**Background**

A spacecraft-control laboratory that builds its own test rigs needs a hanging satellite mock-up. This is a small research robot that hangs from a ceiling hook and turns itself about the vertical. Students and staff will try steering software on it. It senses, computes and reports by radio on its own, with no lead to the bench during a run.

**Goals**

- Turn two full turns each way from its resting heading.
- Reach 30 deg/s from rest within 2 s, in either sense and anywhere in that range.
- Hold any heading for a whole run.
- Hang within 1 degree of level, and be brought back to that after an instrument is changed.
- Run for 2 h on one charge at 22 W. The laboratory stocks and charges 14.8 V packs, which must be changed without tools.
- Tell which quarter around it a lamp stands in.

**Constraints**

- One is built a year.
- Mass is at most 2.5 kg. It turns inside a clear circle of 550 mm diameter, leads included.
- The hook is about 2 m above the working height.
- The suspension holds five times the craft's weight, 100 N.
- Held down on a bench, the craft takes a 50 N downward knock at its widest point without damage.
- It carries the laboratory's own units:
  - a fibre-optic gyroscope of 125 g, 79 mm across its square base, with M3 holes on a 59 mm square;
  - a 3.5 inch computer board, 146 x 102 mm, with M3 holes at 139.7 x 95.25 mm;
  - a link module, 74 mm over its ears, with M2.5 holes at 66 x 29 mm.
- It works indoors, in still air at room temperature.
- The maker is a small prototype workshop. It will not make moulds or dies for a single craft, and one technician assembles it with hand tools.

**Design reasoning**

Axes: z runs up the hanging axis, x along the fan arms, y from the boards (-y) toward the gyroscope (+y).

**1. How much torque the turn needs**

About 2 kg at a mean radius of 100 mm gives an inertia of 0.020 kg m². Reaching 30 deg/s (0.52 rad/s) in 2 s takes 0.020 x 0.52 / 2 = 5.2 mN m. A twisted line pushes back; I estimate 1.6 mN m at two turns, still to be measured. The worst case is therefore about 7 mN m.

**2. Fans, not a wheel or gas**

- *Reaction wheel:* holding a heading against 1.6 mN m for 2 h stores 11.5 N m s. A 0.5 kg rim of 100 mm radius would have to reach 22,000 rpm.
- *Gas jets:* holding the same heading on a 160 mm arm takes 0.01 N, or 72 N s in 2 h. At about 700 m/s that is 0.1 kg of nitrogen. Leaving a tank 60 mm off the axis, it would shift the balance by 6,000 g mm, about 1 degree of tilt.
- *Fans:* they store nothing and run off the battery.

I take two bought 40 x 40 x 10 mm fans at an estimated 0.05 N each. Both blow toward -y, one on each side of the axis, so each gives one sense of turn and brakes the other.

Fans on the deck itself, 120 mm out, would give 6.0 mN m. Less the line's 1.6, that takes 2.4 s, which is too slow. So they go on arms, at 160 mm on the left (8.0 mN m) and 185 mm on the right (9.3 mN m). The left fan against full twist needs 0.020 x 0.52 / 0.0064 = 1.6 s. One fan also pushes the body sideways, but 0.05 N against 20 N of weight leans it only 0.14 degrees.

**3. One line and no swivel**

A swivel would allow endless turning, but two turns are enough and the fans can overcome the twist. A braided 0.8 mm steel line, 2 m long and rated at 400 N, ends in a 4.8 mm ball inside a brass hanger bush. Braid does not untwist under load. The ball sits 160 mm above the upper deck. The centre of mass is near deck level, so 1 degree of tilt corresponds to 2000 g x 160 mm x 0.0175 = 5,600 g mm of imbalance. Half that height would double every tilt.

**4. Two decks, with the battery opposite the boards**

On a single deck, the 88 x 96 mm battery, beside the gyroscope and clear of the right arm, would put its corner 165 mm from the axis. That means a 330 mm deck with a heavy side. Under the deck, the battery can lie at +y and offset the board stack at -y.

- The upper deck is 280 mm across. The link module's outer ear reaches 134 mm from the axis.
- The decks are 28 mm apart. Compressed pad, pack and lead boot take 2 + 18 + 6 = 26 mm.
- Seven posts join them. An eighth place in the pattern stays empty because the battery wires run there.
- Both decks are 4 mm plywood, which is light and takes any hole pattern from the laser.

**5. A hub that clamps metal**

The steel rod stands on a collar whose spigot passes through the plywood to an aluminium hub plate. An M8 lock nut at 8 N m pulls about 8 / (0.2 x 0.008) = 5 kN. Put through the plywood under a 15 mm collar, that would be about 40 MPa, enough to crush it. The spigot takes it instead.

The hub plate then lifts the deck over a length of 92 mm. Even if the 100 N entered only at its two screws, the plate would see 50 N x 39 mm / 24 mm³ = 81 MPa, where 5052-H32 yields at about 190 MPa.

**6. Arms sized by the knock**

Each arm is milled from 12.7 x 9.5 mm aluminium bar, with a seat that leaves a 2 mm floor and a 3.2 mm wall behind the fan. The left arm governs. At its air notch the moment is 50 N x 55.5 mm = 2,775 N mm. Simple bending gives 69 MPa, and the lopsided L section raises it to about 90 MPa, well inside the 240 MPa or so at which 6061-T6 yields.

The right arm runs 8 mm past its fan, to 213 mm from the axis. That makes its tip the craft's widest point, leads apart, so a knock there lands on metal and not on the fan. The tip is only 38.5 mm from that arm's notch.

**7. Boards stacked past the rim**

Computer, interface board and power board share one hole pattern and stand on spacers. Their serial and network sockets face outward at -y. The outer holes lie about 160 mm from the axis, beyond the deck, so an aluminium tray carries the stack. The computer's heat sink stands up through a window in the interface board. At 7.5 K/W and an assumed 5 W it runs 38 K above the room.

**8. Supply, plugs and leads**

A 14.8 V, 3.3 Ah pack holds 49 Wh. Its current passes a 4 A fuse and the main switch at the rim, then two converters, for 5 V and 12 V. The small wire plugs have a different number of ways for each job, so none fits a socket of another voltage. The network, gyroscope and radio leads run in clips, because a lead that moves shifts the balance.

Each arm also carries a small board with two photodiodes at 45 degrees to the arm. The four face the four quarters, and the brightest names the lamp's quarter.

**9. Levelling by sliding weights**

Four 84 g steel weights slide in slots in the lower deck, three along y and one along x. From their set places they give 5,900 g mm toward +y, 11,500 toward -y, 4,300 toward +x and 6,300 toward -x. The slot along x runs on past the rod for the link module's sake: taking off its 59 g, 80 mm out, calls for 4,700 g mm toward -x, and a slot ending beside the rod would give 1,700.

**Making, for one craft**

- Decks, hub plate, tray and switch bracket: laser cut, with one bend in the bracket. Clinch holes in the tray are drilled, since they must be closer than the laser cuts here.
- Rod, collar, posts, weights and hanger bush: turned from bar.
- Arms: milled.
- Power, interface and sensor boards: FR4, etched and soldered.
- Battery socket holder: printed in PA12.
- Battery pad and chocks: laser-cut foam.
- Fans, converters, battery, line, connectors and fasteners: bought.

**Assembly and service**

1. Fit gyroscope, link module, socket holder, tray, bracket and arms to the upper deck.
2. Screw on the hub plate, drop in collar and rod, hold the rod by its flats and tighten the M8 nut. Add the posts.
3. Fit pad, chocks, weights and feet to the lower deck, then screw it to the posts.
4. Build up the boards, then fit sensor boards and fans, and plug in the leads.
5. Run the M10 nut and its washer onto the rod, screw on the hanger bush with its line, and lock it with the nut.
6. Slide in the battery from +y, close two hook-and-loop straps and plug it in. It comes out the same way.
7. Hang the craft, slide the weights until it is level and tighten them.

**Check against the brief**

- *Two turns each way:* to be tested, since the line's twist is an estimate.
- *30 deg/s in 2 s:* 1.6 s at worst by calculation; to be tested, since thrust is an estimate.
- *Holding a heading:* to be tested. The left fan's 8.0 mN m exceeds the line's 1.6, but the gyroscope's drift over 2 h must be worked out from its data sheet.
- *Level within 1 degree:* to be tested. Trim is shortest toward +x, about 0.8 degrees, unless a weight changes lane.
- *2 h at 22 W:* 49 / 22 = 2.2 h on a new pack's full rated charge; to be tested. An aged pack will fall short, and must be replaced once it holds less than 2 x 22 = 44 Wh, 90% of its rated charge.
- *Battery change without tools:* met; two straps and one plug open by hand.
- *Lamp's quarter:* to be tested. A fan shades the sensors along the arms, so a finer bearing is possible only across them.
- *No lead to the bench:* met; the pack is on board, and a Bluetooth radio reports through the link module.
- *One a year, no moulds or dies:* met.
- *One technician with hand tools:* met for the screwed, soldered and plugged joints. The tray's four clinch standoffs need a press, so the workshop must fit them before assembly.
- *2.5 kg:* met, about 2.0 to 2.2 kg by estimate.
- *550 mm circle:* met. The serial lead's loop reaches about 235 mm from the axis, 470 mm across.
- *Hook about 2 m up:* met, with a 2 m line.
- *Indoors in still air:* to be tested. If the heat sink had to shed the computer's full 8 W, it would run 60 K above the room. The computer's permitted temperature must be found before release; if this exceeds it, the sink must be larger.
- *100 N suspension:* met in the line and metal parts. The plywood at the hub sees about 15 MPa and needs a proof load.
- *50 N knock:* met in the arms. The right one ends past its fan, which would otherwise take the knock itself. The plywood is to be tested. The upper deck's openings keep clear of both arms: a window under the left one would leave a 5 mm strip at the rim, at about 30 MPa, and a lead slot running on under the right one would leave a 17 mm neck, at about 40 MPa. Whole, the deck takes 50 N x 128.5 mm = 6,425 N mm at the line of the posts, about 24 MPa over 100 mm of its width. Standing free, the craft tips at about 20 N.
- *Laboratory's units:* met, on their own hole patterns: M3 on a 59 mm square, M3 at 139.7 x 95.25 mm and M2.5 at 66 x 29 mm.

Two further points. There is no separate stop button; the main switch stops both fans. The converters' pin patterns must be checked against their data sheets before the power board is ordered.

design.py (build123d, millimetres) builds the pieces and their assembly, and ends with product, the parts list, where each made piece names the folder of its shop programs. Its other words: bodies: what moves as one, the first standing still; joins: how the copies of a body hold; joints: a tree, each at 0 in the pose drawn; holds_by: the pair that keeps a setting, or hand, or load; lifted: off the floor for this move; cables: drawn only; order: each copy with the way it comes from, and how far; show: about six seconds of the product at work; stands: false if it is held, hung or bolted down; mounted: what a wall, door or bench holds; yearly: how many are made in a year; spec: the ratings, loads, sizes and flows of such a product; turn: leaves its place by turning; drives: what moves each axis. Part 1 of 3:

FILE: design.py
"""Hanging satellite mock-up: two plywood decks on a rod, turned about their string by two fans and steered by a fibre-optic gyroscope."""

import math

from build123d import *


def polar(radius, angle):
    return radius * math.cos(math.radians(angle)), radius * math.sin(math.radians(angle))


# ---------------------------------------------------------------- sizes

CLEAR = {2.5: 2.9, 3: 3.4, 4: 4.5, 8: 8.4}  # clearance holes
BOARD_HOLE = {2.5: 2.7, 3: 3.2}
PITCH = {2.5: 0.45, 3: 0.5, 4: 0.7, 8: 1.25, 10: 1.5}
NUT = {2.5: (5, 2), 3: (5.5, 2.4), 8: (13, 6.8), 10: (16, 8.4)}  # across flats, height
LOCK_NUT_H = {2.5: 2.75, 3: 4, 8: 9.2}
WASHER = {2.5: (2.7, 6, 0.5), 3: (3.2, 7, 0.5), 4: (4.3, 9, 0.8), 8: (8.4, 16, 1.6), 10: (10.5, 20, 2)}  # bore, outside, thickness
BUTTON = {2.5: (4.7, 1.4, 1.5), 3: (5.7, 1.65, 2), 4: (7.6, 2.2, 2.5)}  # head, height, key

SHEET_T, SHEET_R = 1.52, 1.6  # one sheet for tray and bracket, and its bend

# Decks
DECK_D, DECK_T = 280, 4
LOWER_DECK_D, LOWER_WINDOW, LOWER_WINDOW_Y, LOWER_WINDOW_R = 270, (84, 60), -85, 10  # the window lightens the heavy side
FOOT_D, FOOT_H, FOOT_CIRCLE = 12, 4, 124
POST_AF, POST_H, POST_THREAD, POST_DRILL = 6.35, 28, 7.5, 9
LOWER_TOP = FOOT_H + DECK_T
UPPER_Z = LOWER_TOP + POST_H
DECK_TOP = UPPER_Z + DECK_T
SLOT_L, SLOT_W, SLOT_OFFSET = 130, 13, 100.5
SIDE_SLOT_L, SIDE_SLOT_Y = 30, 40  # for the gyroscope's lead; the deck stays whole under the arms
LEAD_HOLE_D, LEAD_HOLE, GROMMET_D, GROMMET_BORE, GROMMET_LIP = 7, (-104, -15.6), 10, 4.5, 1.5
HARNESS_SLOT_L, HARNESS_SLOT_W, HARNESS_SLOT = 28, 12, (80, -88)
POST_NEAR, POST_FAR = 49.5, 84.5
TRAY_POSTS = [(side * POST_NEAR, -POST_FAR) for side in (-1, 1)]
BARE_POSTS = [(-POST_NEAR, POST_FAR), (POST_NEAR, POST_FAR), (POST_FAR, POST_NEAR), (POST_FAR, -POST_NEAR), (-POST_FAR, -POST_NEAR)]
POSTS = BARE_POSTS + TRAY_POSTS
FEET = [polar(FOOT_CIRCLE, 18 + 72 * k) for k in range(5)]

# Rod and suspension
HUB_L, HUB_W, HUB_T = 92, 24, 3.04
HUB_SCREWS = [(side * 39, 0) for side in (-1, 1)]
COLLAR_D, COLLAR_H, COLLAR_EDGE = 15, 6, 0.8
# The collar's spigot passes the plywood and stands on the hub plate, so that the hub nut, at 8 N m, clamps only metal
HUB_M, COLLAR_BORE, SPIGOT_D, SPIGOT_HOLE, LEAD_IN = 8, 8.1, 12, 12.3, 0.3
ROD_M, ROD_SHANK, ROD_L, ROD_CHAMFER = 10, 11.112, 173, 1
ROD_LOWER_END, ROD_LOWER_THREAD, ROD_UPPER_END, ROD_UPPER_THREAD = 26.5, 15, 25.5, 22.5
ROD_FLATS, ROD_FLAT_L, ROD_FLAT_Z = 9, 9, 136  # for a spanner
ROD_Z = DECK_TOP + COLLAR_H - ROD_LOWER_END
# The hanger bush is the upper of the two hexagons; the nut under it is jammed against it at 8 N m
BUSH_AF, BUSH_H, BUSH_NOSE_D, BUSH_NOSE_H, BUSH_NOSE_R = 15.875, 20, 10, 6, 2.5
BUSH_FACE_D, BUSH_CORNER_D, BUSH_EDGE = 15.5, 19, 1  # the chamfers of its corners
BUSH_ENGAGED, BUSH_TAP, BUSH_DRILL, BUSH_SEAT_D, BUSH_SEAT, BUSH_BORE = 8, 10.3, 12.6, 5, 16.6, 2
BUSH_Z = ROD_Z + ROD_L - BUSH_ENGAGED
DRILL_HALF_ANGLE = math.radians(59)
# The string is braided, so that the weight doesn't untwist it. It runs on for 2 m to an eye, crimped once the bush is threaded on,
# by which the craft is hung on a ceiling hook; two turns of twist take a fifth of one fan's torque
BALL_D, STRING_D, STRING_L = 4.8, 0.8, 40
HANG_Z = BUSH_Z + BUSH_SEAT + BUSH_SEAT_D / 2 / math.tan(DRILL_HALF_ANGLE) - BALL_D / 2 / math.sin(DRILL_HALF_ANGLE)
SWAY, TWIST = 5, 720

# Fans: 40 x 40 x 10 frame with holes 32 x 32
FAN_W, FAN_T, FAN_HOLES, FAN_BORE, FAN_HUB_D, FAN_BLADES = 40, 10, 32, 38, 20, 7
FAN_SHAFT_D, FAN_TUBE_D, FAN_TUBE_H, FAN_BACK_T = 2, 6.4, 7, 1.2
FAN_BEARING_D, FAN_BEARING_W, FAN_STATOR_D, FAN_MAGNET_D, FAN_CUP_Z = 5, 2.3, 15, 18, (2.6, 8.5)
FAN_SCREW_L = 40

# Arms; side -1 is the left one
ARM_W, ARM_H, ARM_ROOT = 12.7, 9.525, 75
ARM_TIP = {-1: 205, 1: 213}  # both pass their fans, so that a knock at the tip lands on metal
ARM_Y = {-1: -4, 1: 1}
FAN_X = {-1: -160, 1: 185}
SENSOR_X = {-1: -128.5, 1: 151}
ARM_SCREW_X = {-1: (-80, -100), 1: (83, 124)}
ARM_TAP, ARM_DRILL = 6.3, 7.3
GROOVES, GROOVE_PITCH, GROOVE_DEPTH, SEAM_X = 4, 2.6, 0.6, 107
SEAT_L, SEAT_FLOOR, SEAT_WALL, SEAT_CORNER = FAN_W + 0.4, 2, 3.2, 2.5
AIR_NOTCH_L, AIR_NOTCH_DEPTH = 21, 2
SENSOR_SEAT_DEPTH, SENSOR_SEAT_PLAY, PIN_RELIEF_W, PIN_RELIEF_DEPTH = 0.8, 0.3, 6, 3.3
FAN_Z = DECK_TOP + SEAT_FLOOR + FAN_W / 2
FAN_SCREW_Z = FAN_Z - FAN_HOLES / 2
FAN_Y = {side: y + ARM_W / 2 - SEAT_WALL - FAN_T for side, y in ARM_Y.items()}  # the outlet face

# Sun sensor boards on the arms, each with its header inboard
PCB_T, GRID = 1.6, 2.54
SENSOR_L, SENSOR_W, SENSOR_SCREW_X, SENSOR_HEADER_X = 20, 23, 4.5, -5.5
#: the four face the four quarters, and the brightest tells the sun's quarter.
# Their ratio gives its bearing across the arms, where neither fan shades one
SUN_CELL, SUN_CELL_X, SUN_CELL_Y, SUN_CELL_ANGLE = (3, 5, 6.4), 6, 8.5, 45
SENSOR_Z = DECK_TOP + ARM_H - SENSOR_SEAT_DEPTH

# Gyroscope
GYRO_Y, GYRO_FLATS, GYRO_CORNER_D, GYRO_FLANGE_T, GYRO_HOLES = 47.5, 79, 90, 2.5, 59
GYRO_D, GYRO_CUP_H, GYRO_LID_T, GYRO_CAP_D = 76, 17, 2, 22
GYRO_WALL, GYRO_HUB_D, GYRO_SPOOL_D, GYRO_BOARD_Z = 2, 8, 58, 12.5
GYRO_COIL, GYRO_MODULATOR, GYRO_MODULATOR_Y = (GYRO_SPOOL_D, 66, 9), (14, 18, 7), 16  # bore, outside, height
GYRO_PORT, GYRO_PORT_L, GYRO_PORT_W, GYRO_PLUG_H = (-10, 19), 12, 5, 13
GYRO_LID_SCREWS = [*[(GYRO_PORT[0] + side * 9.5, GYRO_PORT[1]) for side in (-1, 1)], (0, -24)]
GYRO_TOP = DECK_TOP + GYRO_CUP_H + GYRO_LID_T
GYRO_SCREWS = [(sx * GYRO_HOLES / 2, GYRO_Y + sy * GYRO_HOLES / 2) for sx in (-1, 1) for sy in (-1, 1)]

# Link module, serial adapter and radio
LINK_X, LINK_Y, LINK_L, LINK_W, LINK_H, LINK_WALL = -80, 48, 55, 42, 17, 1.2
LINK_EARS_L, LINK_EARS_W, LINK_HOLES = 74, 36, (66, 29)
LINK_PORT_H, LINK_NET_X, LINK_SELECTOR_X, LINK_SERIAL_X, LINK_POWER_X = 8, -12, 1, 20, 14
LINK_NOSE_W, LINK_NOSE_H, PORT_DEPTH = 11, 5, 7
LINK_SCREWS = [(LINK_X + sx * LINK_HOLES[0] / 2, LINK_Y + sy * LINK_HOLES[1] / 2) for sx in (-1, 1) for sy in (-1, 1)]
PORT_Z = DECK_TOP + LINK_PORT_H
ADAPTER_X, ADAPTER_NOSE, ADAPTER_BARREL, ADAPTER_FLANGE, ADAPTER_SHELL = LINK_X + LINK_SERIAL_X, 6, 36, 6, 6
ADAPTER_Y = LINK_Y + LINK_W / 2 + ADAPTER_NOSE
SHELL_Y = ADAPTER_Y + ADAPTER_BARREL + ADAPTER_FLANGE
RADIO_Y, RADIO_L, RADIO_SOCKET_Y = SHELL_Y + ADAPTER_SHELL, 42, 4
POWER_PLUG_L, NET_PLUG_L, LONG_NET_PLUG_L = 41, 30, 44

# Connectors: D-sub 9 (IEC 60807-3), RJ45, mini-DIN, 2.5 mm wire-to-board, 2.54 mm ribbon
GRIP = 0.04  # a socket is drawn this much narrower than its plug, for the grip of its contacts
DSUB_W, DSUB_H, DSUB_HOOD_H, DSUB_SCREWS, DSUB_SHELL, DSUB_DEPTH = 31, 12.5, 15, 25, (16.9, 8.3), 5
DSUB_PLUG_L, DSUB_NOSE = 50, 8
RJ45_W, RJ45_H, RJ45_JACK = 11.7, 8, (16, 16, 13)
DIN_D, DIN_SOCKET, DIN_PLUG_L = 9.5, (14, 13, 13), 32
WIRE_PITCH, WIRE_SOCKET_W, WIRE_SOCKET_H, WIRE_PLUG_TOP = 2.5, 5.8, 7, 10
RIBBON_WAYS, RIBBON_PITCH, HEADER_L, HEADER_W, HEADER_H, RIBBON_PLUG_TOP = 8, 1.27, 17.8, 9, 9, 13
RIBBON_PLUG_L, RIBBON_PLUG_W, HEADER_FLOOR, HEADER_KEY, HEADER_PIN = 15.2, 6, 2.5, 3.6, 0.64
RIBBON_PINS = GridLocations(GRID, GRID, 2, RIBBON_WAYS // 2).locations
RIBBON_NETS = ["GND", "GND", "SUNB", "GND", "SUNA", "GND", "+5V", "+5V"]

# Board stack: the computer has the 3.5 inch form, 146 x 102
STACK_X, STACK_Y, STACK_HOLES = -4, -95.6, (139.7, 95.25)
COMPUTER_L, COMPUTER_W = 146, 102
STACK_SCREWS = [(STACK_X + sx * STACK_HOLES[0] / 2, STACK_Y + sy * STACK_HOLES[1] / 2) for sx in (-1, 1) for sy in (-1, 1)]
STACK_FRONT, STACK_BACK = STACK_Y - COMPUTER_W / 2, STACK_Y + COMPUTER_W / 2
TRAY_L, TRAY_W, TRAY_T, TRAY_WINDOW, TRAY_CORNER = 153, 109, SHEET_T, (70, 76), 5
TRAY_SCREWS = [(side * POST_NEAR, -56) for side in (-1, 1)]
CLINCH_D, CLINCH_H, STANDOFF_AF, STANDOFF_H, STANDOFF_STUD, STANDOFF_TAP = 4.2, 6, 5, 16, 6, 7
COMPUTER_Z = DECK_TOP + CLINCH_H
INTERFACE_Z = COMPUTER_Z + PCB_T + STANDOFF_H
POWER_Z = INTERFACE_Z + PCB_T + STANDOFF_H
COMPUTER_TOP, INTERFACE_TOP, POWER_TOP = COMPUTER_Z + PCB_T, INTERFACE_Z + PCB_T, POWER_Z + PCB_T
COM_X, LAN_X, GYRO_COM_X, COMPUTER_FEED_Y, ANTENNA_Y = 17, -61, -38, -95, -137
CPU_AT, CPU_W, CPU_H = (5, -98), 35, 2
SINK_W, SINK_H, SINK_WINDOW, SINK_WINDOW_R = 40, 20, 48, 3  # the fins stand up through the interface board, whose window is their chimney
COMPUTER_LEFT = STACK_X - COMPUTER_L / 2

INTERFACE_LEFT, INTERFACE_RIGHT, INTERFACE_BACK = -80, 86, -17
INTERFACE_STEPS = ((75.5, -50), (-64, -27))
STRIP_WAYS, STRIP_PITCH, STRIP_W, STRIP_H, STRIP_ENTRY_H, STRIP_AT = 22, 5.08, 10, 11, 4, (8, -22.5)
BUS_WAYS, BUS_L, BUS_AT = 20, 68, (34, -38.5)
BUS_PINS = GridLocations(GRID, GRID, BUS_WAYS, 2).locations
BENCH_AT, BENCH_BODY, BENCH_FLOOR, BENCH_PINS = (-33, -38), (13.8, 9.6, 12.8), 3, GridLocations(4.2, 5.5, 3, 2).locations
CAPACITOR_D, CAPACITOR_H, CAPACITOR_AT, VENT_D, VENT_DEPTH = 13, 20, (-56, -24), 8, 0.6
DATA_X, DATA_LOCK_Y, DIN_X = 43, STACK_FRONT + 9.12, 77.5
DATA_LOCKS = [(DATA_X + side * DSUB_SCREWS / 2, DATA_LOCK_Y) for side in (-1, 1)]  # the D-sub socket's board locks
RIBBON_AT = {-1: (INTERFACE_LEFT, -73), 1: (INTERFACE_RIGHT, -61)}  # the mouths of the angled headers
FEED_AT, COMPUTER_OUT_AT = (-66.5, -35.7), (-75.5, -35)
LINK_OUT_Y, LEFT_FAN_OUT_Y, RIGHT_FAN_OUT_X, GYRO_IN_AT, RADIO_OUT_AT = -57, -90, 69.6, (80, -82.5), (80, -96)

POWER_LEFT, POWER_RIGHT, PERFORATION_D = -78, 90, 1
POWER_SPARE_HOLES = [(85, y) for y in sorted({y for _, y in STACK_SCREWS})]
CONVERTER_L, CONVERTER_W, CONVERTER_H, CONVERTER_EDGE = 50.8, {5: 50.8, 12: 40.6}, 10.2, 1.5  # 2 x 2 and 2 x 1.6 inch cases, by output volts
GRID_ORIGIN = (18.5, -118.4)
CONVERTER_CELLS = {5: (0, 0), 12: (0, 20)}  # cells of the board's grid
CONVERTER_PINS = {5: {"+in": (9, 0), "-in": (9, -2), "on": (9, -6), "-sense": (-9, 8), "+sense": (-9, 4), "+out": (-9, 0), "-out": (-9, -4), "trim": (-9, -8)},  # TEN 40
                  12: {"+in": (9, 2), "-in": (9, 0), "on": (9, -4), "+out": (-9, 2), "-out": (-9, -2), "trim": (-9, -6)}}  # TEN 30
CONVERTER_PIN_D, CONVERTER_HOLE, CONVERTER_LIFT, CONVERTER_MARGIN = 1, 1.5, 0.5, 1.5  # the cases stand on insulating feet, with bare board round them
BLOCK_AT, BLOCK_L, BLOCK_PITCH, BLOCK_CELL_W, BLOCK_H, BLOCK_WEB, BLOCK_ENTRY_H = (-69, -94), 18, 12, 7, 14, 4, 4.5
BLOCK_SCREWS = [(BLOCK_AT[0], BLOCK_AT[1] + side * BLOCK_PITCH / 2) for side in (-1, 1)]
BLOCK_WAY_Y = {net: BLOCK_AT[1] + k * BLOCK_PITCH for net, k in (("GND", 1), ("+12V", 0), ("+5V", -1))}
WIRE_CELLS = {"BAT+": (-21, 10), "BAT-": (-21, 7), "GND": (-22, 4), "+12V": (-19, 13), "+5V": (-22, 1), "IN+": (-26, 22), "IN-": (-28, 22)}
INLET_AT, INLET_BODY, INLET_PITCH, INLET_PLUG, INLET_DEPTH = (-51, -48), (9.65, 9.9, 4.4), 3, (6.85, 7, 4.4), 7  # Micro-Fit 3.0 with two ways, placed by its mouth
INLET_PEG_D, INLET_PEG = 3, (INLET_AT[0], INLET_AT[1] - 4.6)

# Battery, main switch and trim weights between the decks
# The pack slides out at the rim toward +y once its two straps are opened, and is charged on the bench
BATTERY_L, BATTERY_W, BATTERY_H, BATTERY_EDGE, BATTERY_Y = 88, 96, 18, 2, 75
PAD_T, PAD_FITTED, PAD_MARGIN, PAD_CORNER = 3, 2, 2, 1
CHOCK_L, CHOCK_END, CHOCK_W, CHOCK_T = 45, 14, 7, 10
BATTERY_Z = LOWER_TOP + PAD_FITTED
BOOT_X, BOOT_L, BOOT_H = -BATTERY_L / 2, 17, 6
STRAP_X, STRAP_W, STRAP_T, STRAP_LAP, STRAP_SLOT = 18, 20, 1.2, 60, (24, 3)
STRAP_SLOTS = [(sx * STRAP_X, BATTERY_Y + sy * (BATTERY_W + STRAP_SLOT[1]) / 2) for sx in (-1, 1) for sy in (-1, 1)]
BRACKET_SCREWS = [(-125, side * 19.5) for side in (-1, 1)]
BRACKET_X, BRACKET_W, BRACKET_FLANGE, BRACKET_H, BRACKET_T, BRACKET_R = -133, 48, 16, 26, SHEET_T, SHEET_R
PANEL_DROP, SWITCH_Y, SWITCH_CUTOUT, SWITCH_L, FUSE_Y, FUSE_HOLE, FUSE_L = 15.5, -9.5, (19.3, 12.9), 17, 13, 12.7, 32
PANEL_Z, TAB_PITCH = UPPER_Z - PANEL_DROP, 7
XT_W, XT_H, XT_PITCH, XT_NOSE, XT_WALL, XT_L = 10.2, 5.2, 5, 6, 0.6, {-1: 10, 1: 14}  # XT30; lengths of socket (-1) and of the plug's grip (1)
XT_AT = (-104, LINK_Y, PANEL_Z)  # its mouth: the plug stands at the rim, half way between the decks
HOLDER_SCREWS, HOLDER_T, HOLDER_WALL, HOLDER_EAR, HOLDER_GLUE = LINK_SCREWS[:2], 3, 3, 4.5, 0.1
WEIGHT_D, WEIGHT_H, WEIGHT_TAP, WEIGHT_DRILL, WEIGHT_EDGE = 25.4, 21.5, 9, 11, 1
# The weights bring the centre of mass under the string: three slide along y beside the battery, and one along x
WEIGHT_LANE, WEIGHT_Y_ENDS, WEIGHT_CROSS_Y, WEIGHT_X_ENDS = 67, (20, 106), -22, (-60, 66)
WEIGHTS = [(WEIGHT_LANE, 56), (WEIGHT_LANE, 82), (-WEIGHT_LANE, 84), (15, WEIGHT_CROSS_Y)]

# Clips keep the long cables from shifting the balance: on the lower deck, but the radio's under the upper one
CLIP_W, CLIP_WALL, CLIP_AXIS, CLIP_MOUTH = 10, 1.2, 3.7, 2.5
FLOOR_CLIPS, ROOF_CLIPS = {"network": [(-86, 75), (-86, 25)], "gyroscope": [(91, -18)]}, {"radio": [(48, 45), (64, -46)]}

UP = (Align.CENTER, Align.CENTER, Align.MIN)
DOWN = (Align.CENTER, Align.CENTER, Align.MAX)
CUT = Mode.SUBTRACT


def cell(i, j):
    """A point of the power board's 2.54 grid."""
    return GRID_ORIGIN[0] + i * GRID, GRID_ORIGIN[1] + j * GRID


def perforation():
    """The cells of the power board that have a hole: all but those at the edge, round the screws and at the converters."""
    screws = STACK_SCREWS + POWER_SPARE_HOLES + BLOCK_SCREWS + [INLET_PEG]
    covered = lambda x: abs(x - GRID_ORIGIN[0]) < CONVERTER_L / 2 + CONVERTER_MARGIN
    inside = lambda x, y: POWER_LEFT + 2 < x < POWER_RIGHT - 2 and STACK_FRONT + 2 < y < STACK_BACK - 2 and not covered(x)
    return [(i, j) for i in range(-40, 40) for j in range(-20, 40) if inside(*cell(i, j)) and all(math.dist(cell(i, j), s) > 4.3 for s in screws)]


def block(width, depth, height, at, mode=Mode.ADD):
    """A box that stands with the middle of its base at a point."""
    with Locations(at):
        Box(width, depth, height, align=UP, mode=mode)


def pin(d, height, *places, mode=Mode.ADD):
    """Upright cylinders that stand at the places."""
    with Locations(*places):
        Cylinder(d / 2, height, align=UP, mode=mode)


def peg(d, length, *places, mode=Mode.ADD):
    """Cylinders that run from the places toward +y."""
    with Locations(*places):
        Cylinder(d / 2, length, rotation=(-90, 0, 0), align=UP, mode=mode)


def across(y):
    """The plane square to y at y: its x is x, its y is z, and it faces -y."""
    return Plane.XZ.offset(-y)


def d_shape(y, grow=0.0):
    """The outline of a D-sub shell, square to y."""
    with BuildSketch(across(y)) as shape:
        Trapezoid(DSUB_SHELL[0] + 2 * grow, DSUB_SHELL[1] + 2 * grow, 80, rotation=180)
        fillet(shape.vertices(), 2 + grow)
    return shape.sketch


def drilled_hole(d, depth, z, way):
    """A blind hole with its drill's point, on the z axis of the present places; it enters at z and runs up (1) or down (-1)."""
    with Locations(Location((0, 0, z), (0 if way > 0 else 180, 0, 0))):
        Cylinder(d / 2, depth, align=UP, mode=CUT)
        with Locations((0, 0, depth)):
            Cone(d / 2, 0, d / 2 / math.tan(DRILL_HALF_ANGLE), align=UP, mode=CUT)


def tapped_hole(m, thread, drilled, z, way):
    drilled_hole(m - PITCH[m], drilled, z, way)
    pin(m, thread, (0, 0, min(z, z + way * thread)), mode=CUT)


# ---------------------------------------------------------------- made pieces


def make_upper_deck():
    with BuildPart() as deck:
        with BuildSketch():
            Circle(DECK_D / 2)
            with Locations((0, SLOT_OFFSET)):
                Rectangle(SLOT_L, SLOT_W, mode=CUT)
            with Locations((SLOT_OFFSET, SIDE_SLOT_Y)):
                Rectangle(SLOT_W, SIDE_SLOT_L, mode=CUT)
            with Locations(LEAD_HOLE):
                Circle(LEAD_HOLE_D / 2, mode=CUT)
            with Locations(HARNESS_SLOT):
                SlotOverall(HARNESS_SLOT_L, HARNESS_SLOT_W, rotation=90, mode=CUT)
            Circle(SPIGOT_HOLE / 2, mode=CUT)
            with Locations(*POSTS, *LINK_SCREWS, *BRACKET_SCREWS, *TRAY_SCREWS):
                Circle(CLEAR[2.5] / 2, mode=CUT)
            with Locations(*GYRO_SCREWS, *HUB_SCREWS, *[(x, ARM_Y[side]) for side in (-1, 1) for x in ARM_SCREW_X[side]]):
                Circle(CLEAR[3] / 2, mode=CUT)
        extrude(amount=DECK_T)
    return deck.part


def make_lower_deck():
    with BuildPart() as deck:
        with BuildSketch():
            Circle(LOWER_DECK_D / 2)
            with Locations(*POSTS):
                Circle(CLEAR[2.5] / 2, mode=CUT)
            with Locations((0, LOWER_WINDOW_Y)):
                RectangleRounded(*LOWER_WINDOW, LOWER_WINDOW_R, mode=CUT)
            with Locations(*STRAP_SLOTS):
                SlotOverall(*STRAP_SLOT, mode=CUT)
            with Locations(*[(side * WEIGHT_LANE, sum(WEIGHT_Y_ENDS) / 2) for side in (-1, 1)]):
                SlotCenterToCenter(WEIGHT_Y_ENDS[1] - WEIGHT_Y_ENDS[0], CLEAR[4], rotation=90, mode=CUT)
            with Locations((sum(WEIGHT_X_ENDS) / 2, WEIGHT_CROSS_Y)):
                SlotCenterToCenter(WEIGHT_X_ENDS[1] - WEIGHT_X_ENDS[0], CLEAR[4], mode=CUT)
        extrude(amount=DECK_T)
    return deck.part


def make_deck_post():
    with BuildPart() as post:
        with BuildSketch():
            RegularPolygon(POST_AF / 2, 6, major_radius=False)
        extrude(amount=POST_H)
        tapped_hole(2.5, POST_THREAD, POST_DRILL, 0, 1)
        tapped_hole(2.5, POST_THREAD, POST_DRILL, POST_H, -1)
    return post.part


def make_hub_plate():
    """Spreads the rod's pull over the plywood."""
    with BuildPart() as plate:
        with BuildSketch():
            SlotOverall(HUB_L, HUB_W)
            Circle(CLEAR[HUB_M] / 2, mode=CUT)
            with Locations(*HUB_SCREWS):
                Circle(3 / 2, mode=CUT)
        extrude(amount=HUB_T)
    return plate.part


def make_rod():
    """M8 below and M10 on top, with two flats to hold it by."""
    low, high, shank = HUB_M / 2, ROD_M / 2, ROD_SHANK / 2
    with BuildPart() as rod:
        with BuildSketch(Plane.XZ):
            Polygon((0, 0), (low - ROD_CHAMFER, 0), (low, ROD_CHAMFER), (low, ROD_LOWER_END), (shank, ROD_LOWER_END), (shank, ROD_L - ROD_UPPER_END),
                    (high, ROD_L - ROD_UPPER_END), (high, ROD_L - ROD_CHAMFER), (high - ROD_CHAMFER, ROD_L), (0, ROD_L), align=None)
        revolve(axis=Axis.Z)
        for side in (-1, 1):
            block(ROD_FLATS, ROD_SHANK, ROD_FLAT_L, (side * ROD_FLATS, 0, ROD_FLAT_Z), CUT)
    return rod.part


def make_collar():
    """Its flange lies on the deck at z = 0, and its spigot on the hub plate."""
    with BuildPart() as collar:
        Cylinder(COLLAR_D / 2, COLLAR_H, align=UP)
        chamfer(collar.edges().sort_by(Axis.Z)[-1], COLLAR_EDGE)
        Cylinder(SPIGOT_D / 2, DECK_T, align=DOWN)
        chamfer(collar.edges().sort_by(Axis.Z)[0], LEAD_IN)
        with Locations((0, 0, COLLAR_H)):
            CounterSinkHole(COLLAR_BORE / 2, COLLAR_BORE / 2 + LEAD_IN, counter_sink_angle=90)
    return collar.part


def make_hanger_bush():
    """A hexagon cap with a round nose; the string's ball bears in the drill's cone under the nose."""
    flat, corner, nose, shoulder = BUSH_FACE_D / 2, BUSH_CORNER_D / 2, BUSH_NOSE_D / 2, BUSH_H - BUSH_NOSE_H
    with BuildPart() as bush:
        with BuildSketch():
            RegularPolygon(BUSH_AF / 2, 6, major_radius=False)
        extrude(amount=BUSH_H)
        with BuildSketch(Plane.XZ) as section:
            Polygon((0, 0), (flat, 0), (corner, BUSH_EDGE), (corner, shoulder - BUSH_EDGE), (flat, shoulder), (nose, shoulder), (nose, BUSH_H), (0, BUSH_H), align=None)
            fillet(section.vertices().sort_by_distance((nose, BUSH_H, 0))[0], BUSH_NOSE_R)
        revolve(axis=Axis.Z, mode=Mode.INTERSECT)
        tapped_hole(ROD_M, BUSH_TAP, BUSH_DRILL, 0, 1)
        drilled_hole(BUSH_SEAT_D, BUSH_SEAT, 0, 1)
        pin(BUSH_BORE, BUSH_H, (0, 0, 0), mode=CUT)
    return bush.part


def make_arm(side):
    """A ribbed bar with a seat for the fan, open to -y, and one for the sensor board; x is measured from the rod."""
    fan, sensor = FAN_X[side], SENSOR_X[side]
    groove_end = sensor - side * SENSOR_L / 2
    with BuildPart() as arm:
        block(ARM_TIP[side] - ARM_ROOT, ARM_W, ARM_H, (side * (ARM_ROOT + ARM_TIP[side]) / 2, 0, 0))
        with BuildSketch(Plane.YZ.offset(side * ARM_ROOT)):
            with Locations((0, ARM_H)), GridLocations(GROOVE_PITCH, 0, GROOVES, 1):
                RegularPolygon(GROOVE_DEPTH, 4)
        extrude(amount=groove_end - side * ARM_ROOT, mode=CUT)
        with BuildSketch(Plane.XZ):
            with Locations((side * SEAM_X, ARM_H)):
                RegularPolygon(GROOVE_DEPTH, 4)
        extrude(amount=ARM_W, both=True, mode=CUT)
        block(SENSOR_L + SENSOR_SEAT_PLAY, ARM_W, ARM_H, (sensor, 0, ARM_H - SENSOR_SEAT_DEPTH), CUT)
        block(PIN_RELIEF_W, ARM_W, ARM_H, (sensor + side * SENSOR_HEADER_X, 0, ARM_H - PIN_RELIEF_DEPTH), CUT)
        block(AIR_NOTCH_L, ARM_W, ARM_H, (fan, 0, ARM_H - AIR_NOTCH_DEPTH), CUT)
        with BuildSketch(across(ARM_W / 2 - SEAT_WALL)):
            with Locations((fan, SEAT_FLOOR + FAN_W / 2)):
                RectangleRounded(SEAT_L, FAN_W, SEAT_CORNER)
        extrude(amount=ARM_W, mode=CUT)
        peg(CLEAR[3], ARM_W, *[(fan + k * FAN_HOLES / 2, -ARM_W / 2, FAN_SCREW_Z - DECK_TOP) for k in (-1, 1)], mode=CUT)
        pin(2.5, ARM_H, (sensor + side * SENSOR_SCREW_X, 0, 0), mode=CUT)
        with Locations(*[(x, 0) for x in ARM_SCREW_X[side]]):
            tapped_hole(3, ARM_TAP, ARM_DRILL, 0, 1)
    return arm.part


def make_left_arm():
    return make_arm(-1)


def make_right_arm():
    return make_arm(1)


def make_computer_tray():
    """Carries the board stack out past the rim."""
    with BuildPart() as tray:
        with BuildSketch():
            with Locations((STACK_X, STACK_Y)):
                RectangleRounded(TRAY_L, TRAY_W, TRAY_CORNER)
            with Locations((0, STACK_Y)):
                RectangleRounded(*TRAY_WINDOW, TRAY_CORNER, mode=CUT)
            with Locations(*STACK_SCREWS):
                Circle(CLINCH_D / 2, mode=CUT)
            with Locations(*TRAY_POSTS, *TRAY_SCREWS):
                Circle(CLEAR[2.5] / 2, mode=CUT)
        extrude(amount=TRAY_T)
    return tray.part


def make_switch_bracket():
    """Hangs under the upper deck; the origin is on the outside of its bend's corner."""
    t = BRACKET_T
    with BuildPart() as bracket:
        with BuildSketch(Plane.XZ) as section:
            Polygon((0, 0), (0, -BRACKET_H), (t, -BRACKET_H), (t, -t), (BRACKET_FLANGE, -t), (BRACKET_FLANGE, 0), align=None)
            fillet(section.vertices().sort_by_distance((0, 0, 0))[0], BRACKET_R + t)
            fillet(section.vertices().sort_by_distance((t, -t, 0))[0], BRACKET_R)
        extrude(amount=BRACKET_W / 2, both=True)
        pin(CLEAR[2.5], t, *[(x - BRACKET_X, y, -t) for x, y in BRACKET_SCREWS], mode=CUT)
        with BuildSketch(Plane.YZ):
            with Locations((SWITCH_Y, -PANEL_DROP)):
                Rectangle(*SWITCH_CUTOUT)
            with Locations((FUSE_Y, -PANEL_DROP)):
                Circle(FUSE_HOLE / 2)
        extrude(amount=t, mode=CUT)
    return bracket.part


def make_socket_holder():
    """Hangs under the upper deck on two screws of the link module; the origin is on the deck's underside, over the socket's mouth."""
    ears = [(x - XT_AT[0], y - XT_AT[1]) for x, y in HOLDER_SCREWS]
    left, length, drop = ears[0][0] - HOLDER_EAR, XT_L[-1], PANEL_DROP + XT_H / 2 + HOLDER_WALL
    with BuildPart() as holder:
        with BuildSketch():
            with Locations(((left + length) / 2, 0)):
                RectangleRounded(length - left, LINK_HOLES[1] + 2 * HOLDER_EAR, HOLDER_EAR)
            with Locations(*ears):
                Circle(CLEAR[2.5] / 2, mode=CUT)
        extrude(amount=-HOLDER_T)
        block(length, XT_W + 2 * HOLDER_WALL, drop, (length / 2, 0, -drop))
        fillet(holder.edges().filter_by(Axis.X).group_by(Axis.Z)[0], HOLDER_WALL)
        with BuildSketch(Plane.YZ):
            with Locations((0, -PANEL_DROP)):
                Rectangle(XT_W + 2 * HOLDER_GLUE, XT_H + 2 * HOLDER_GLUE)
        extrude(amount=length, mode=CUT)
    return holder.part


def make_battery_pad():
    """Foam, at its free thickness."""
    with BuildPart() as pad:
        with BuildSketch():
            RectangleRounded(BATTERY_L - 2 * PAD_MARGIN, BATTERY_W - 2 * PAD_MARGIN, PAD_CORNER)
        extrude(amount=PAD_T)
    return pad.part


def make_battery_chock():
    """A foam angle that guides and stops an inner corner of the pack, which is its origin."""
    with BuildPart() as chock:
        with BuildSketch() as outline:
            Polygon((0, 0), (-CHOCK_END, 0), (-CHOCK_END, -CHOCK_W), (CHOCK_W, -CHOCK_W), (CHOCK_W, CHOCK_L), (0, CHOCK_L), align=None)
            fillet(outline.vertices(), PAD_CORNER)
        extrude(amount=CHOCK_T)
    return chock.part


def make_trim_weight():
    with BuildPart() as weight:
        Cylinder(WEIGHT_D / 2, WEIGHT_H, align=UP)
        chamfer(weight.edges().filter_by(GeomType.CIRCLE), WEIGHT_EDGE)
        tapped_hole(4, WEIGHT_TAP, WEIGHT_DRILL, 0, 1)
    return weight.part


def make_power_board():
    """Its grid of holes, perforation(), is drilled in the board but left out of the solid"""
    with BuildPart() as board:
        with BuildSketch():
            with Locations(((POWER_LEFT + POWER_RIGHT) / 2, STACK_Y)):
                Rectangle(POWER_RIGHT - POWER_LEFT, COMPUTER_W)
            with Locations(*STACK_SCREWS):
                Circle(BOARD_HOLE[3] / 2, mode=CUT)
            with Locations(*POWER_SPARE_HOLES, *BLOCK_SCREWS):
                Circle(BOARD_HOLE[2.5] / 2, mode=CUT)
            with Locations(*[cell(ci + i, cj + j) for volts, (ci, cj) in CONVERTER_CELLS.items() for i, j in CONVERTER_PINS[volts].values()]):
                Circle(CONVERTER_HOLE / 2, mode=CUT)
            with Locations(INLET_PEG):
                Circle(INLET_PEG_D / 2, mode=CUT)
        extrude(amount=PCB_T)
    return board.part


def interface_outline():
    (right_x, right_y), (left_x, left_y) = INTERFACE_STEPS
    return [(INTERFACE_LEFT, STACK_FRONT), (INTERFACE_RIGHT, STACK_FRONT), (INTERFACE_RIGHT, right_y), (right_x, right_y),
            (right_x, INTERFACE_BACK), (left_x, INTERFACE_BACK), (left_x, left_y), (INTERFACE_LEFT, left_y)]


def make_interface_board():
    with BuildPart() as board:
        with BuildSketch() as outline:
            Polygon(*interface_outline(), align=None)
            fillet(outline.vertices(), 1)
            with Locations(CPU_AT):
                RectangleRounded(SINK_WINDOW, SINK_WINDOW, SINK_WINDOW_R, mode=CUT)
            with Locations(*STACK_SCREWS, *DATA_LOCKS):
                Circle(BOARD_HOLE[3] / 2, mode=CUT)
        extrude(amount=PCB_T)
    return board.part


def make_sensor_board():
    with BuildPart() as board:
        with BuildSketch():
            Rectangle(SENSOR_L, SENSOR_W)
            with Locations((SENSOR_SCREW_X, 0)):
                Circle(BOARD_HOLE[2.5] / 2, mode=CUT)
        extrude(amount=PCB_T)
    return board.part


# ---------------------------------------------------------------- standard parts


def make_button_screw(m, length):
    head, height, key = BUTTON[m]
    with BuildPart() as screw:
        with BuildSketch(Plane.XZ):
            with BuildLine():
                Polyline((0.4 * head / 2, height), (0, height), (0, -length), (0.38 * m, -length), (m / 2, 0.12 * m - length), (m / 2, 0), (head / 2, 0), (head / 2, 0.15 * height))
                RadiusArc((head / 2, 0.15 * height), (0.4 * head / 2, height), -0.55 * head)
            make_face()
        revolve(axis=Axis.Z)
        with BuildSketch(Plane.XY.offset(height)):
            RegularPolygon(key / 2, 6, major_radius=False)
        extrude(amount=-0.75 * height, mode=CUT)
    return screw.part


def make_fan_screw():
    """Pan head, threaded up to the head."""
    head, height, recess = 5.6, 2.4, 3
    with BuildPart() as screw:
        Cylinder(head / 2, height, align=UP)
        fillet(screw.edges().sort_by(Axis.Z)[-1], height / 2)
        Cylinder(3 / 2, FAN_SCREW_L, align=DOWN)
        chamfer(screw.edges().sort_by(Axis.Z)[0], 0.35)
        with BuildSketch(Plane.XY.offset(height)):
            for angle in (0, 90):
                Rectangle(recess, recess / 4, rotation=angle)
        extrude(amount=-0.6 * height, mode=CUT)
    return screw.part


def make_nut(m):
    af, height = NUT[m]
    edge = 0.06 * af
    with BuildPart() as nut:
        with BuildSketch():
            RegularPolygon(af / 2, 6, major_radius=False)
        extrude(amount=height)
        with BuildSketch(Plane.XZ):
            Polygon((m / 2, 0), (0.49 * af, 0), (0.59 * af, edge), (0.59 * af, height - edge), (0.49 * af, height), (m / 2, height), align=None)
        revolve(axis=Axis.Z, mode=Mode.INTERSECT)
    return nut.part


def make_lock_nut(m):
    """Its nylon insert is at the top."""
    af, height = NUT[m]
    with BuildPart() as nut:
        add(make_nut(m))
        with Locations((0, 0, height)):
            Cone(0.47 * af, 0.4 * af, LOCK_NUT_H[m] - height, align=UP)
        Hole(m / 2)
    return nut.part


def make_ring(bore, outside, height):
    with BuildPart() as ring:
        Cylinder(outside / 2, height, align=UP)
        Hole(bore / 2)
    return ring.part


def make_standoff():
    with BuildPart() as standoff:
        with BuildSketch():
            RegularPolygon(STANDOFF_AF / 2, 6, major_radius=False)
        extrude(amount=STANDOFF_H)
        Cylinder(3 / 2, STANDOFF_STUD, align=DOWN)
        pin(3, STANDOFF_TAP, (0, 0, STANDOFF_H - STANDOFF_TAP), mode=CUT)
    return standoff.part


def make_foot():
    with BuildPart() as foot:
        Cone(FOOT_D / 2 - 1, FOOT_D / 2, FOOT_H, align=DOWN)
    return foot.part


def make_string():
    with BuildPart() as string:
        Sphere(BALL_D / 2)
        Cylinder(STRING_D / 2, STRING_L, align=UP)
    return string.part


def make_main_switch():
    """Snaps into the panel, whose face is z = 0."""
    body_l, body_w, body_h, barb = 19, 12.7, 11, 0.6
    with BuildPart() as switch:
        block(21, 15, 2, (0, 0, 0))
        block(body_l, body_w, body_h, (0, 0, -body_h))
        with BuildSketch(Plane.XZ):
            Polygon((-8.3, 2), (8.3, 2), (8.3, 5), (0, 3), (-8.3, 2.6), align=None)
            Polygon((body_l / 2, -5), (body_l / 2 + barb, -BRACKET_T), (-body_l / 2 - barb, -BRACKET_T), (-body_l / 2, -5), align=None)
        extrude(amount=5, both=True)
        for side in (-1, 1):
            block(0.8, 4.8, SWITCH_L - body_h, (side * TAB_PITCH / 2, 0, -SWITCH_L))
    return switch.part


def make_fuse_holder():
    """Snaps into the panel, whose face is z = 0; its slotted cap takes the fuse out."""
    body_d, body_h, cap_d, barb = 12.5, 27, 14.5, 0.6
    with BuildPart() as holder:
        pin(cap_d, 2, (0, 0, 0))
        pin(body_d - 1.5, 6, (0, 0, 0))
        block(body_d, 1.2, 2, (0, 0, 4.5), CUT)
        pin(body_d, body_h, (0, 0, -body_h))
        with BuildSketch(Plane.XZ):
            Polygon((body_d / 2 - 0.5, -7), (body_d / 2 + barb, -BRACKET_T), (-body_d / 2 - barb, -BRACKET_T), (0.5 - body_d / 2, -7), align=None)
        extrude(amount=1.5, both=True)
        for side in (-1, 1):
            block(0.8, 4.8, FUSE_L - body_h, (side * TAB_PITCH / 2, 0, -FUSE_L))
    return holder.part


def make_grommet():
    """The deck's underside is z = 0."""
    with BuildPart() as grommet:
        pin(GROMMET_D, GROMMET_LIP, (0, 0, -GROMMET_LIP), (0, 0, DECK_T))
        pin(LEAD_HOLE_D, DECK_T, (0, 0, 0))
        Hole(GROMMET_BORE / 2)
    return grommet.part


def make_battery_strap():
    """As it lies round the pack and the deck, whose underside is z = 0; its ends lap under the deck."""
    height = BATTERY_Z + BATTERY_H - FOOT_H
    with BuildPart() as strap:
        with BuildSketch(Plane.YZ) as inside:
            Rectangle(BATTERY_W, height, align=(Align.CENTER, Align.MIN))
            fillet(inside.vertices().group_by(Axis.Y)[-1], BATTERY_EDGE)
            held = inside.face()
            offset(amount=STRAP_T)
            add(held, mode=CUT)
        extrude(amount=STRAP_W / 2, both=True)
        block(STRAP_W, STRAP_LAP, STRAP_T, (0, 0, -2 * STRAP_T))
    return strap.part


def make_sun_cell():
    """Looks along +x."""
    with BuildPart() as photodiode:
        block(*SUN_CELL, (0, 0, 0))
        chamfer(photodiode.edges().group_by(Axis.Z)[-1].sort_by(Axis.X)[0], 1)
    return photodiode.part


# ---------------------------------------------------------------- fan, along z from its outlet face


def make_fan_frame():
    flange_t, strut_w = 2.5, 2
    with BuildPart() as frame:
        with BuildSketch(Plane.XY, Plane.XY.offset(FAN_T - flange_t)):
            RectangleRounded(FAN_W, FAN_W, 3)
        extrude(amount=flange_t)
        pin(FAN_W - 0.4, FAN_T, (0, 0, 0))
        with GridLocations(FAN_HOLES, FAN_HOLES, 2, 2):
            Cylinder(3.2, FAN_T, align=UP)
            Cylinder(CLEAR[3] / 2, FAN_T, align=UP, mode=CUT)
        pin(FAN_BORE, FAN_T, (0, 0, 0), mode=CUT)
        with BuildSketch():
            Circle(FAN_HUB_D / 2)
            for angle in (20, 110):
                Rectangle(FAN_BORE + 0.6, strut_w, rotation=angle)
        extrude(amount=FAN_BACK_T)
        pin(FAN_TUBE_D, FAN_TUBE_H, (0, 0, 0))
        pin(FAN_BEARING_D, FAN_TUBE_H, (0, 0, FAN_BACK_T), mode=CUT)
        pin(FAN_SHAFT_D + 1, FAN_TUBE_H, (0, 0, 0.4), mode=CUT)
    return frame.part


def make_fan_stator():
    """Four wound poles, standing on the board with their Hall switch."""
    stack_z, stack_h = 3.2, 3
    with BuildPart() as stator:
        with BuildSketch(Plane.XY.offset(stack_z)):
            Circle(FAN_STATOR_D / 2)
            Circle(FAN_STATOR_D / 2 - 1, mode=CUT)
            for angle in (45, 135):
                Rectangle(FAN_STATOR_D + 1, 1.5, rotation=angle, mode=CUT)
                Rectangle(FAN_STATOR_D - 1, 2, rotation=angle - 45)
        extrude(amount=stack_h)
        with Locations((0, 0, stack_z + stack_h / 2)), PolarLocations(4.9, 4):
            Box(2.2, 4.2, stack_h + 1.6)
        pin(FAN_TUBE_D + 1.6, stack_z + stack_h - FAN_BACK_T, (0, 0, FAN_BACK_T))
        pin(FAN_MAGNET_D, 0.6, (0, 0, FAN_BACK_T))
        Hole(FAN_TUBE_D / 2)
    return stator.part


def make_fan_impeller():
    low, high = FAN_CUP_Z
    tip, sweep = FAN_BORE / 2 - 0.5, 32
    with BuildPart() as blade:
        for z, angle in ((low + 0.2, 0), (high + 0.6, sweep)):
            with BuildSketch(Plane.XY.offset(z).rotated((0, 0, angle))):
                Polygon((FAN_HUB_D / 2 - 0.5, -0.5), (tip, -0.9), (tip, 0.9), (FAN_HUB_D / 2 - 0.5, 0.5), align=None)
        loft()
    with BuildPart() as impeller:
        pin(FAN_HUB_D, high + 1 - low, (0, 0, low))
        with PolarLocations(0, FAN_BLADES):
            add(blade.part)
        pin(FAN_MAGNET_D, high - low, (0, 0, low), mode=CUT)
        pin(FAN_SHAFT_D - 0.04, high, (0, 0, 0.5))
        pin(FAN_SHAFT_D + 1, high - FAN_TUBE_H, (0, 0, FAN_TUBE_H + 0.05))
    return impeller.part


# ---------------------------------------------------------------- gyroscope, standing on z = 0


def make_gyro_base():
    with BuildPart() as base:
        with BuildSketch():
            Circle(GYRO_CORNER_D / 2)
            Rectangle(GYRO_FLATS, GYRO_FLATS, mode=Mode.INTERSECT)
            with GridLocations(GYRO_HOLES, GYRO_HOLES, 2, 2):
                Circle(CLEAR[3] / 2, mode=CUT)
        extrude(amount=GYRO_FLANGE_T)
        pin(GYRO_D, GYRO_CUP_H, (0, 0, 0))
        pin(GYRO_D - 2 * GYRO_WALL, GYRO_CUP_H, (0, 0, GYRO_WALL), mode=CUT)
        pin(GYRO_SPOOL_D, GYRO_BOARD_Z, (0, 0, 0))
        pin(GYRO_SPOOL_D - GYRO_WALL, GYRO_CUP_H, (0, 0, GYRO_WALL), mode=CUT)
        pin(GYRO_HUB_D, GYRO_CUP_H, (0, 0, 0))
    return base.part


def make_gyro_optics():
    with BuildPart() as optics:
        block(26, 11, 6, (0, -14, 0))
        with Locations((13, -14, 3)):
            Cylinder(1.5, 12, rotation=(0, 90, 0))
    return optics.part


def make_gyro_board():
    with BuildPart() as board:
        pin(GYRO_D - 3 * GYRO_WALL, 1, (0, 0, 0))
        Hole(GYRO_HUB_D / 2 + 0.5)
        block(GYRO_PORT_L + 2, GYRO_PORT_W + 2, GYRO_CUP_H - GYRO_BOARD_Z - 1, (*GYRO_PORT, 1))
        with PolarLocations(20, 3, start_angle=200, angular_range=200):
            Box(10, 10, 2.5, align=UP)
    return board.part


def make_gyro_lid():
    with BuildPart() as lid:
        pin(GYRO_D, GYRO_LID_T, (0, 0, 0))
        chamfer(lid.edges().sort_by(Axis.Z)[-1], 1)
        block(GYRO_PORT_L - GRIP, GYRO_PORT_W - GRIP, GYRO_LID_T, (*GYRO_PORT, 0), CUT)
    return lid.part


def make_gyro_cap():
    with BuildPart() as cap:
        pin(GYRO_CAP_D, 1.2, (0, 0, 0))
        chamfer(cap.edges().sort_by(Axis.Z)[-1], 0.4)
        pin(GYRO_CAP_D / 2, 1, (0, 0, 0.6), mode=CUT)
        pin(6, 1.6, (0, 0, 0))
        block(6, 0.8, 1, (0, 0, 1), CUT)
    return cap.part


def make_gyro_lid_screw():
    """Only its head"""
    with BuildPart() as screw:
        pin(3, 0.9, (0, 0, 0))
        block(3, 0.5, 1, (0, 0, 0.4), CUT)
    return screw.part


def make_gyro_plug():
    with BuildPart() as plug:
        for z, length, width in ((0, 14, 8), (6, 14, 8), (GYRO_PLUG_H, 7, 6.5)):
            with BuildSketch(Plane.XY.offset(z)):
                RectangleRounded(length, width, 1.5)
        loft(ruled=True)
        block(GYRO_PORT_L, GYRO_PORT_W, GYRO_LID_T, (0, 0, -GYRO_LID_T))
    return plug.part


# ---------------------------------------------------------------- link module and radio


def link_ports():
    """x, the side of the case, width and height of each socket's mouth."""
    return [(LINK_NET_X, 1, RJ45_W, RJ45_H), (LINK_SERIAL_X, 1, LINK_NOSE_W, LINK_NOSE_H), (LINK_POWER_X, -1, LINK_NOSE_W, LINK_NOSE_H)]


def make_link_case():
    half, shoulder, drop = LINK_L / 2, 6, 2.5
    with BuildPart() as case:
        with BuildSketch(Plane.XZ) as section:
            Polygon((-half, 0), (half, 0), (half, LINK_H - drop), (half - 1.5, LINK_H - drop), (half - shoulder, LINK_H), (shoulder - half, LINK_H),
                    (1.5 - half, LINK_H - drop), (-half, LINK_H - drop), align=None)
            with Locations((0, LINK_H)), GridLocations(LINK_L - 2 * shoulder - 2, 0, 2, 1):
                Rectangle(0.8, 0.8, mode=CUT)
        extrude(amount=LINK_W / 2, both=True)
        with BuildSketch():
            RectangleRounded(LINK_EARS_L, LINK_EARS_W, 1.5)
            with GridLocations(*LINK_HOLES, 2, 2):
                Circle(CLEAR[2.5] / 2, mode=CUT)
        extrude(amount=LINK_WALL)
        block(LINK_L - 2 * LINK_WALL, LINK_W - 2 * LINK_WALL, LINK_H - drop - 2 * LINK_WALL, (0, 0, LINK_WALL), CUT)
        for x, side, width, height in link_ports():
            block(width + 0.4, 4 * LINK_WALL, height + 0.4, (x, side * LINK_W / 2, LINK_PORT_H - height / 2 - 0.2), CUT)
    return case.part


def make_link_board():
    inner = LINK_W / 2 - LINK_WALL
    with BuildPart() as board:
        block(LINK_L - 2 * LINK_WALL, 2 * inner, PCB_T, (0, 0, LINK_WALL))
        block(14, 14, 1.5, (-8, -7, LINK_WALL + PCB_T))
        for x, side, width, height in link_ports():
            block(width + 1.4, PORT_DEPTH + 3, LINK_PORT_H + height / 2 + 0.8 - LINK_WALL, (x, side * (inner - PORT_DEPTH / 2 - 1.5), LINK_WALL))
            block(width - GRIP, PORT_DEPTH, height, (x, side * (LINK_W - PORT_DEPTH) / 2, LINK_PORT_H - height / 2), CUT)
    return board.part


def make_link_selector():
    """The mode switches that stand out of the module's end."""
    with BuildPart() as selector:
        block(11, 4, 6, (0, 2, -3))
        with Locations((0, 2, 3)), GridLocations(GRID, 0, 3, 1):
            Box(1.2, 2, 1.2, mode=CUT)
    return selector.part


def make_link_nose(length):
    with BuildPart() as nose:
        block(LINK_NOSE_W, length + PORT_DEPTH, LINK_NOSE_H, (0, (length - PORT_DEPTH) / 2, -LINK_NOSE_H / 2))
    return nose.part


def make_power_plug():
    """Its nose bottoms in the socket, whose mouth is y = 0; the lead leaves toward +y."""
    nose = 5
    with BuildPart() as plug:
        for y, width, height in ((nose, 16, 10), (23, 16, 10), (35, 13, 9), (POWER_PLUG_L, 7, 7)):
            with BuildSketch(across(y)):
                RectangleRounded(width, height, 2)
        loft(ruled=True)
        add(make_link_nose(nose))
    return plug.part

def make_network_plug(length):
    """RJ45 with its boot; the jack's mouth is y = 0 and the lead leaves toward +y."""
    grip = length - 15
    with BuildPart() as plug:
        for y, width, height in ((1, RJ45_W, RJ45_H + 1), (grip, RJ45_W, RJ45_H + 1), (grip + 4, 7.5, 7), (length, 6, 6)):
            with BuildSketch(across(y)):
                RectangleRounded(width, height, 1.5)
        loft(ruled=True)
        block(RJ45_W, PORT_DEPTH + 1, RJ45_H, (0, (1 - PORT_DEPTH) / 2, -RJ45_H / 2))
        block(3.5, 10, 1.5, (0, 7, RJ45_H / 2))
    return plug.part


def make_adapter_body():
    """The sleeved barrel and its flange, along +y."""
    with BuildPart() as body:
        with BuildSketch():
            with BuildLine():
                Spline((6, 0), (LINK_PORT_H - 0.1, 0.4 * ADAPTER_BARREL), (5.8, 0.8 * ADAPTER_BARREL), (5.5, ADAPTER_BARREL))
                Polyline((5.5, ADAPTER_BARREL), (0, ADAPTER_BARREL), (0, 0), (6, 0))
            make_face()
        revolve(axis=Axis.Y)
        with BuildSketch(across(ADAPTER_BARREL)):
            RectangleRounded(DSUB_W + 1, DSUB_HOOD_H - 1, 2)
        extrude(amount=-ADAPTER_FLANGE)
    return body.part


def make_adapter_shell():
    with BuildPart() as shell:
        extrude(d_shape(0), amount=-ADAPTER_SHELL - DSUB_DEPTH)
        block(DSUB_W, 1, DSUB_H, (0, 0.5, -DSUB_H / 2))
        peg(4.8, ADAPTER_SHELL, *[(side * DSUB_SCREWS / 2, 0, 0) for side in (-1, 1)])
        with Locations((0, ADAPTER_SHELL / 2, DSUB_SHELL[1] / 2)), GridLocations(3.6, 0, 3, 1):
            Cylinder(0.8, 1, mode=CUT)
    return shell.part


def make_thumb_screw():
    """The fluted grip, along -y."""
    with BuildPart() as screw:
        with BuildSketch(across(0)):
            RegularPolygon(2.4, 10)
        extrude(amount=13)
    return screw.part


def make_radio():
    with BuildPart() as radio:
        with BuildSketch(across(0)):
            RectangleRounded(DSUB_W, DSUB_HOOD_H, 3)
        extrude(amount=-RADIO_L)
        fillet(radio.edges().group_by(Axis.Y)[-1], 2)
        extrude(d_shape(0, -GRIP / 2), amount=-DSUB_DEPTH, mode=CUT)
        with Locations((0, RADIO_L / 2, DSUB_HOOD_H / 2)), GridLocations(14, 0, 2, 1):
            Box(0.6, RADIO_L, 0.8, mode=CUT)
    return radio.part


# ---------------------------------------------------------------- computer, connectors and converters


def make_wire_socket(ways):
    """Keyed socket of 2.5 pitch, ways along x, mouth up."""
    length = (ways - 1) * WIRE_PITCH
    with BuildPart() as socket:
        block(length + 4.9, WIRE_SOCKET_W, WIRE_SOCKET_H, (0, 0, 0))
        add(make_wire_plug(ways, -GRIP), mode=CUT)
    return socket.part


def make_wire_plug(ways, grow=0.0):
    """As it sits in its socket."""
    length, floor = (ways - 1) * WIRE_PITCH, 2
    with BuildPart() as plug:
        block(length + 3.2 + grow, 4.1 + grow, WIRE_PLUG_TOP - floor, (0, 0, floor))
        block(1.2, WIRE_SOCKET_W / 2, WIRE_PLUG_TOP - floor, (0, -WIRE_SOCKET_W / 4, floor))
        block(length + 4.6, 4.1, 1, (0, 0, WIRE_PLUG_TOP - 1))
    return plug.part


def make_header_pin():
    with BuildPart() as contact:
        block(HEADER_PIN, HEADER_PIN, HEADER_H - 0.5, (0, 0, 0))
    return contact.part


def make_ribbon_plug():
    """As it sits in its header, ways along y."""
    with BuildPart() as plug:
        block(RIBBON_PLUG_W, RIBBON_PLUG_L, RIBBON_PLUG_TOP - HEADER_FLOOR, (0, 0, HEADER_FLOOR))
        block(HEADER_W / 2, HEADER_KEY, HEADER_H - HEADER_FLOOR, (-HEADER_W / 4, 0, HEADER_FLOOR))
        with Locations(*RIBBON_PINS):
            add(make_header_pin(), mode=CUT)
    return plug.part


def make_ribbon_header():
    with BuildPart() as header:
        block(HEADER_W, HEADER_L, HEADER_H, (0, 0, 0))
        block(RIBBON_PLUG_W - GRIP, RIBBON_PLUG_L - GRIP, HEADER_H, (0, 0, HEADER_FLOOR), CUT)
        block(HEADER_W / 2, HEADER_KEY, HEADER_H, (-HEADER_W / 4, 0, HEADER_FLOOR), CUT)
        with Locations(*RIBBON_PINS):
            add(make_header_pin(), mode=CUT)
    return header.part


def make_computer():
    """x and y are the product's; the board's underside is z = 0."""
    jack_w, jack_l, jack_h = RJ45_JACK
    with BuildPart() as computer:
        block(COMPUTER_L, COMPUTER_W, PCB_T, (STACK_X, STACK_Y, 0))
        pin(BOARD_HOLE[3], PCB_T, *STACK_SCREWS, mode=CUT)
        block(DSUB_W, DSUB_H, DSUB_H, (COM_X, STACK_FRONT + DSUB_H / 2, PCB_T))
        extrude(d_shape(STACK_FRONT, -GRIP / 2).moved(Pos(COM_X, 0, PCB_T + DSUB_H / 2)), amount=-DSUB_DEPTH, mode=CUT)
        block(jack_w, jack_l, jack_h, (LAN_X, STACK_FRONT + jack_l / 2, PCB_T))
        block(RJ45_W - GRIP, PORT_DEPTH, RJ45_H, (LAN_X, STACK_FRONT + PORT_DEPTH / 2, PCB_T + (jack_h - RJ45_H) / 2), CUT)
        for x, y, width, depth, height in ((*CPU_AT, CPU_W, CPU_W, CPU_H), (-38, -88, 23, 23, 2), (-8, -58, 68, 10, 5), (48, -95, 26, 43, 5), (-60, -120, 24, 16, 3)):
            block(width, depth, height, (x, y, PCB_T))
    return computer.part


def make_heat_sink():
    with BuildPart() as sink:
        block(SINK_W, SINK_W, SINK_H, (0, 0, 0))
        with Locations((0, 0, 2)), GridLocations(4.3, 0, 9, 1):
            Box(3, SINK_W, SINK_H, align=UP, mode=CUT)
    return sink.part


def make_antenna():
    """A stiff quarter-wave wire that stands out toward -x."""
    with BuildPart() as antenna:
        with BuildLine() as path:
            Spline((0, 0, 0), (-20, -6, 5), (-40, 2, 13), tangents=((-1, 0, 0), (-0.7, 0.6, 0.3)))
        with BuildSketch(Plane.YZ):
            Circle(0.7)
        sweep(path=path.line)
        with Locations(path.line @ 1):
            Sphere(1.2)
    return antenna.part


def make_serial_plug():
    """Moulded D-sub 9 plug; its face is y = 0 and the lead leaves toward -y."""
    hood, boss, thumb = 16, 29, 18
    with BuildPart() as plug:
        with BuildSketch(across(0)):
            RectangleRounded(DSUB_W, DSUB_HOOD_H, 3)
        extrude(amount=hood)
        extrude(d_shape(0), amount=-DSUB_DEPTH)
        with BuildSketch(across(-hood)):
            RectangleRounded(14, 13, 4)
        extrude(amount=boss - hood)
        with BuildSketch(across(-hood)):
            with GridLocations(DSUB_SCREWS, 0, 2, 1):
                RegularPolygon(2.7, 10)
        extrude(amount=thumb)
        peg(6.5, DSUB_PLUG_L - boss, (0, -DSUB_PLUG_L, 0))
        for k in range(4):
            peg(10 - 0.8 * k, 2.8, (0, -boss - 2.8 - 4 * k, 0))
    return plug.part
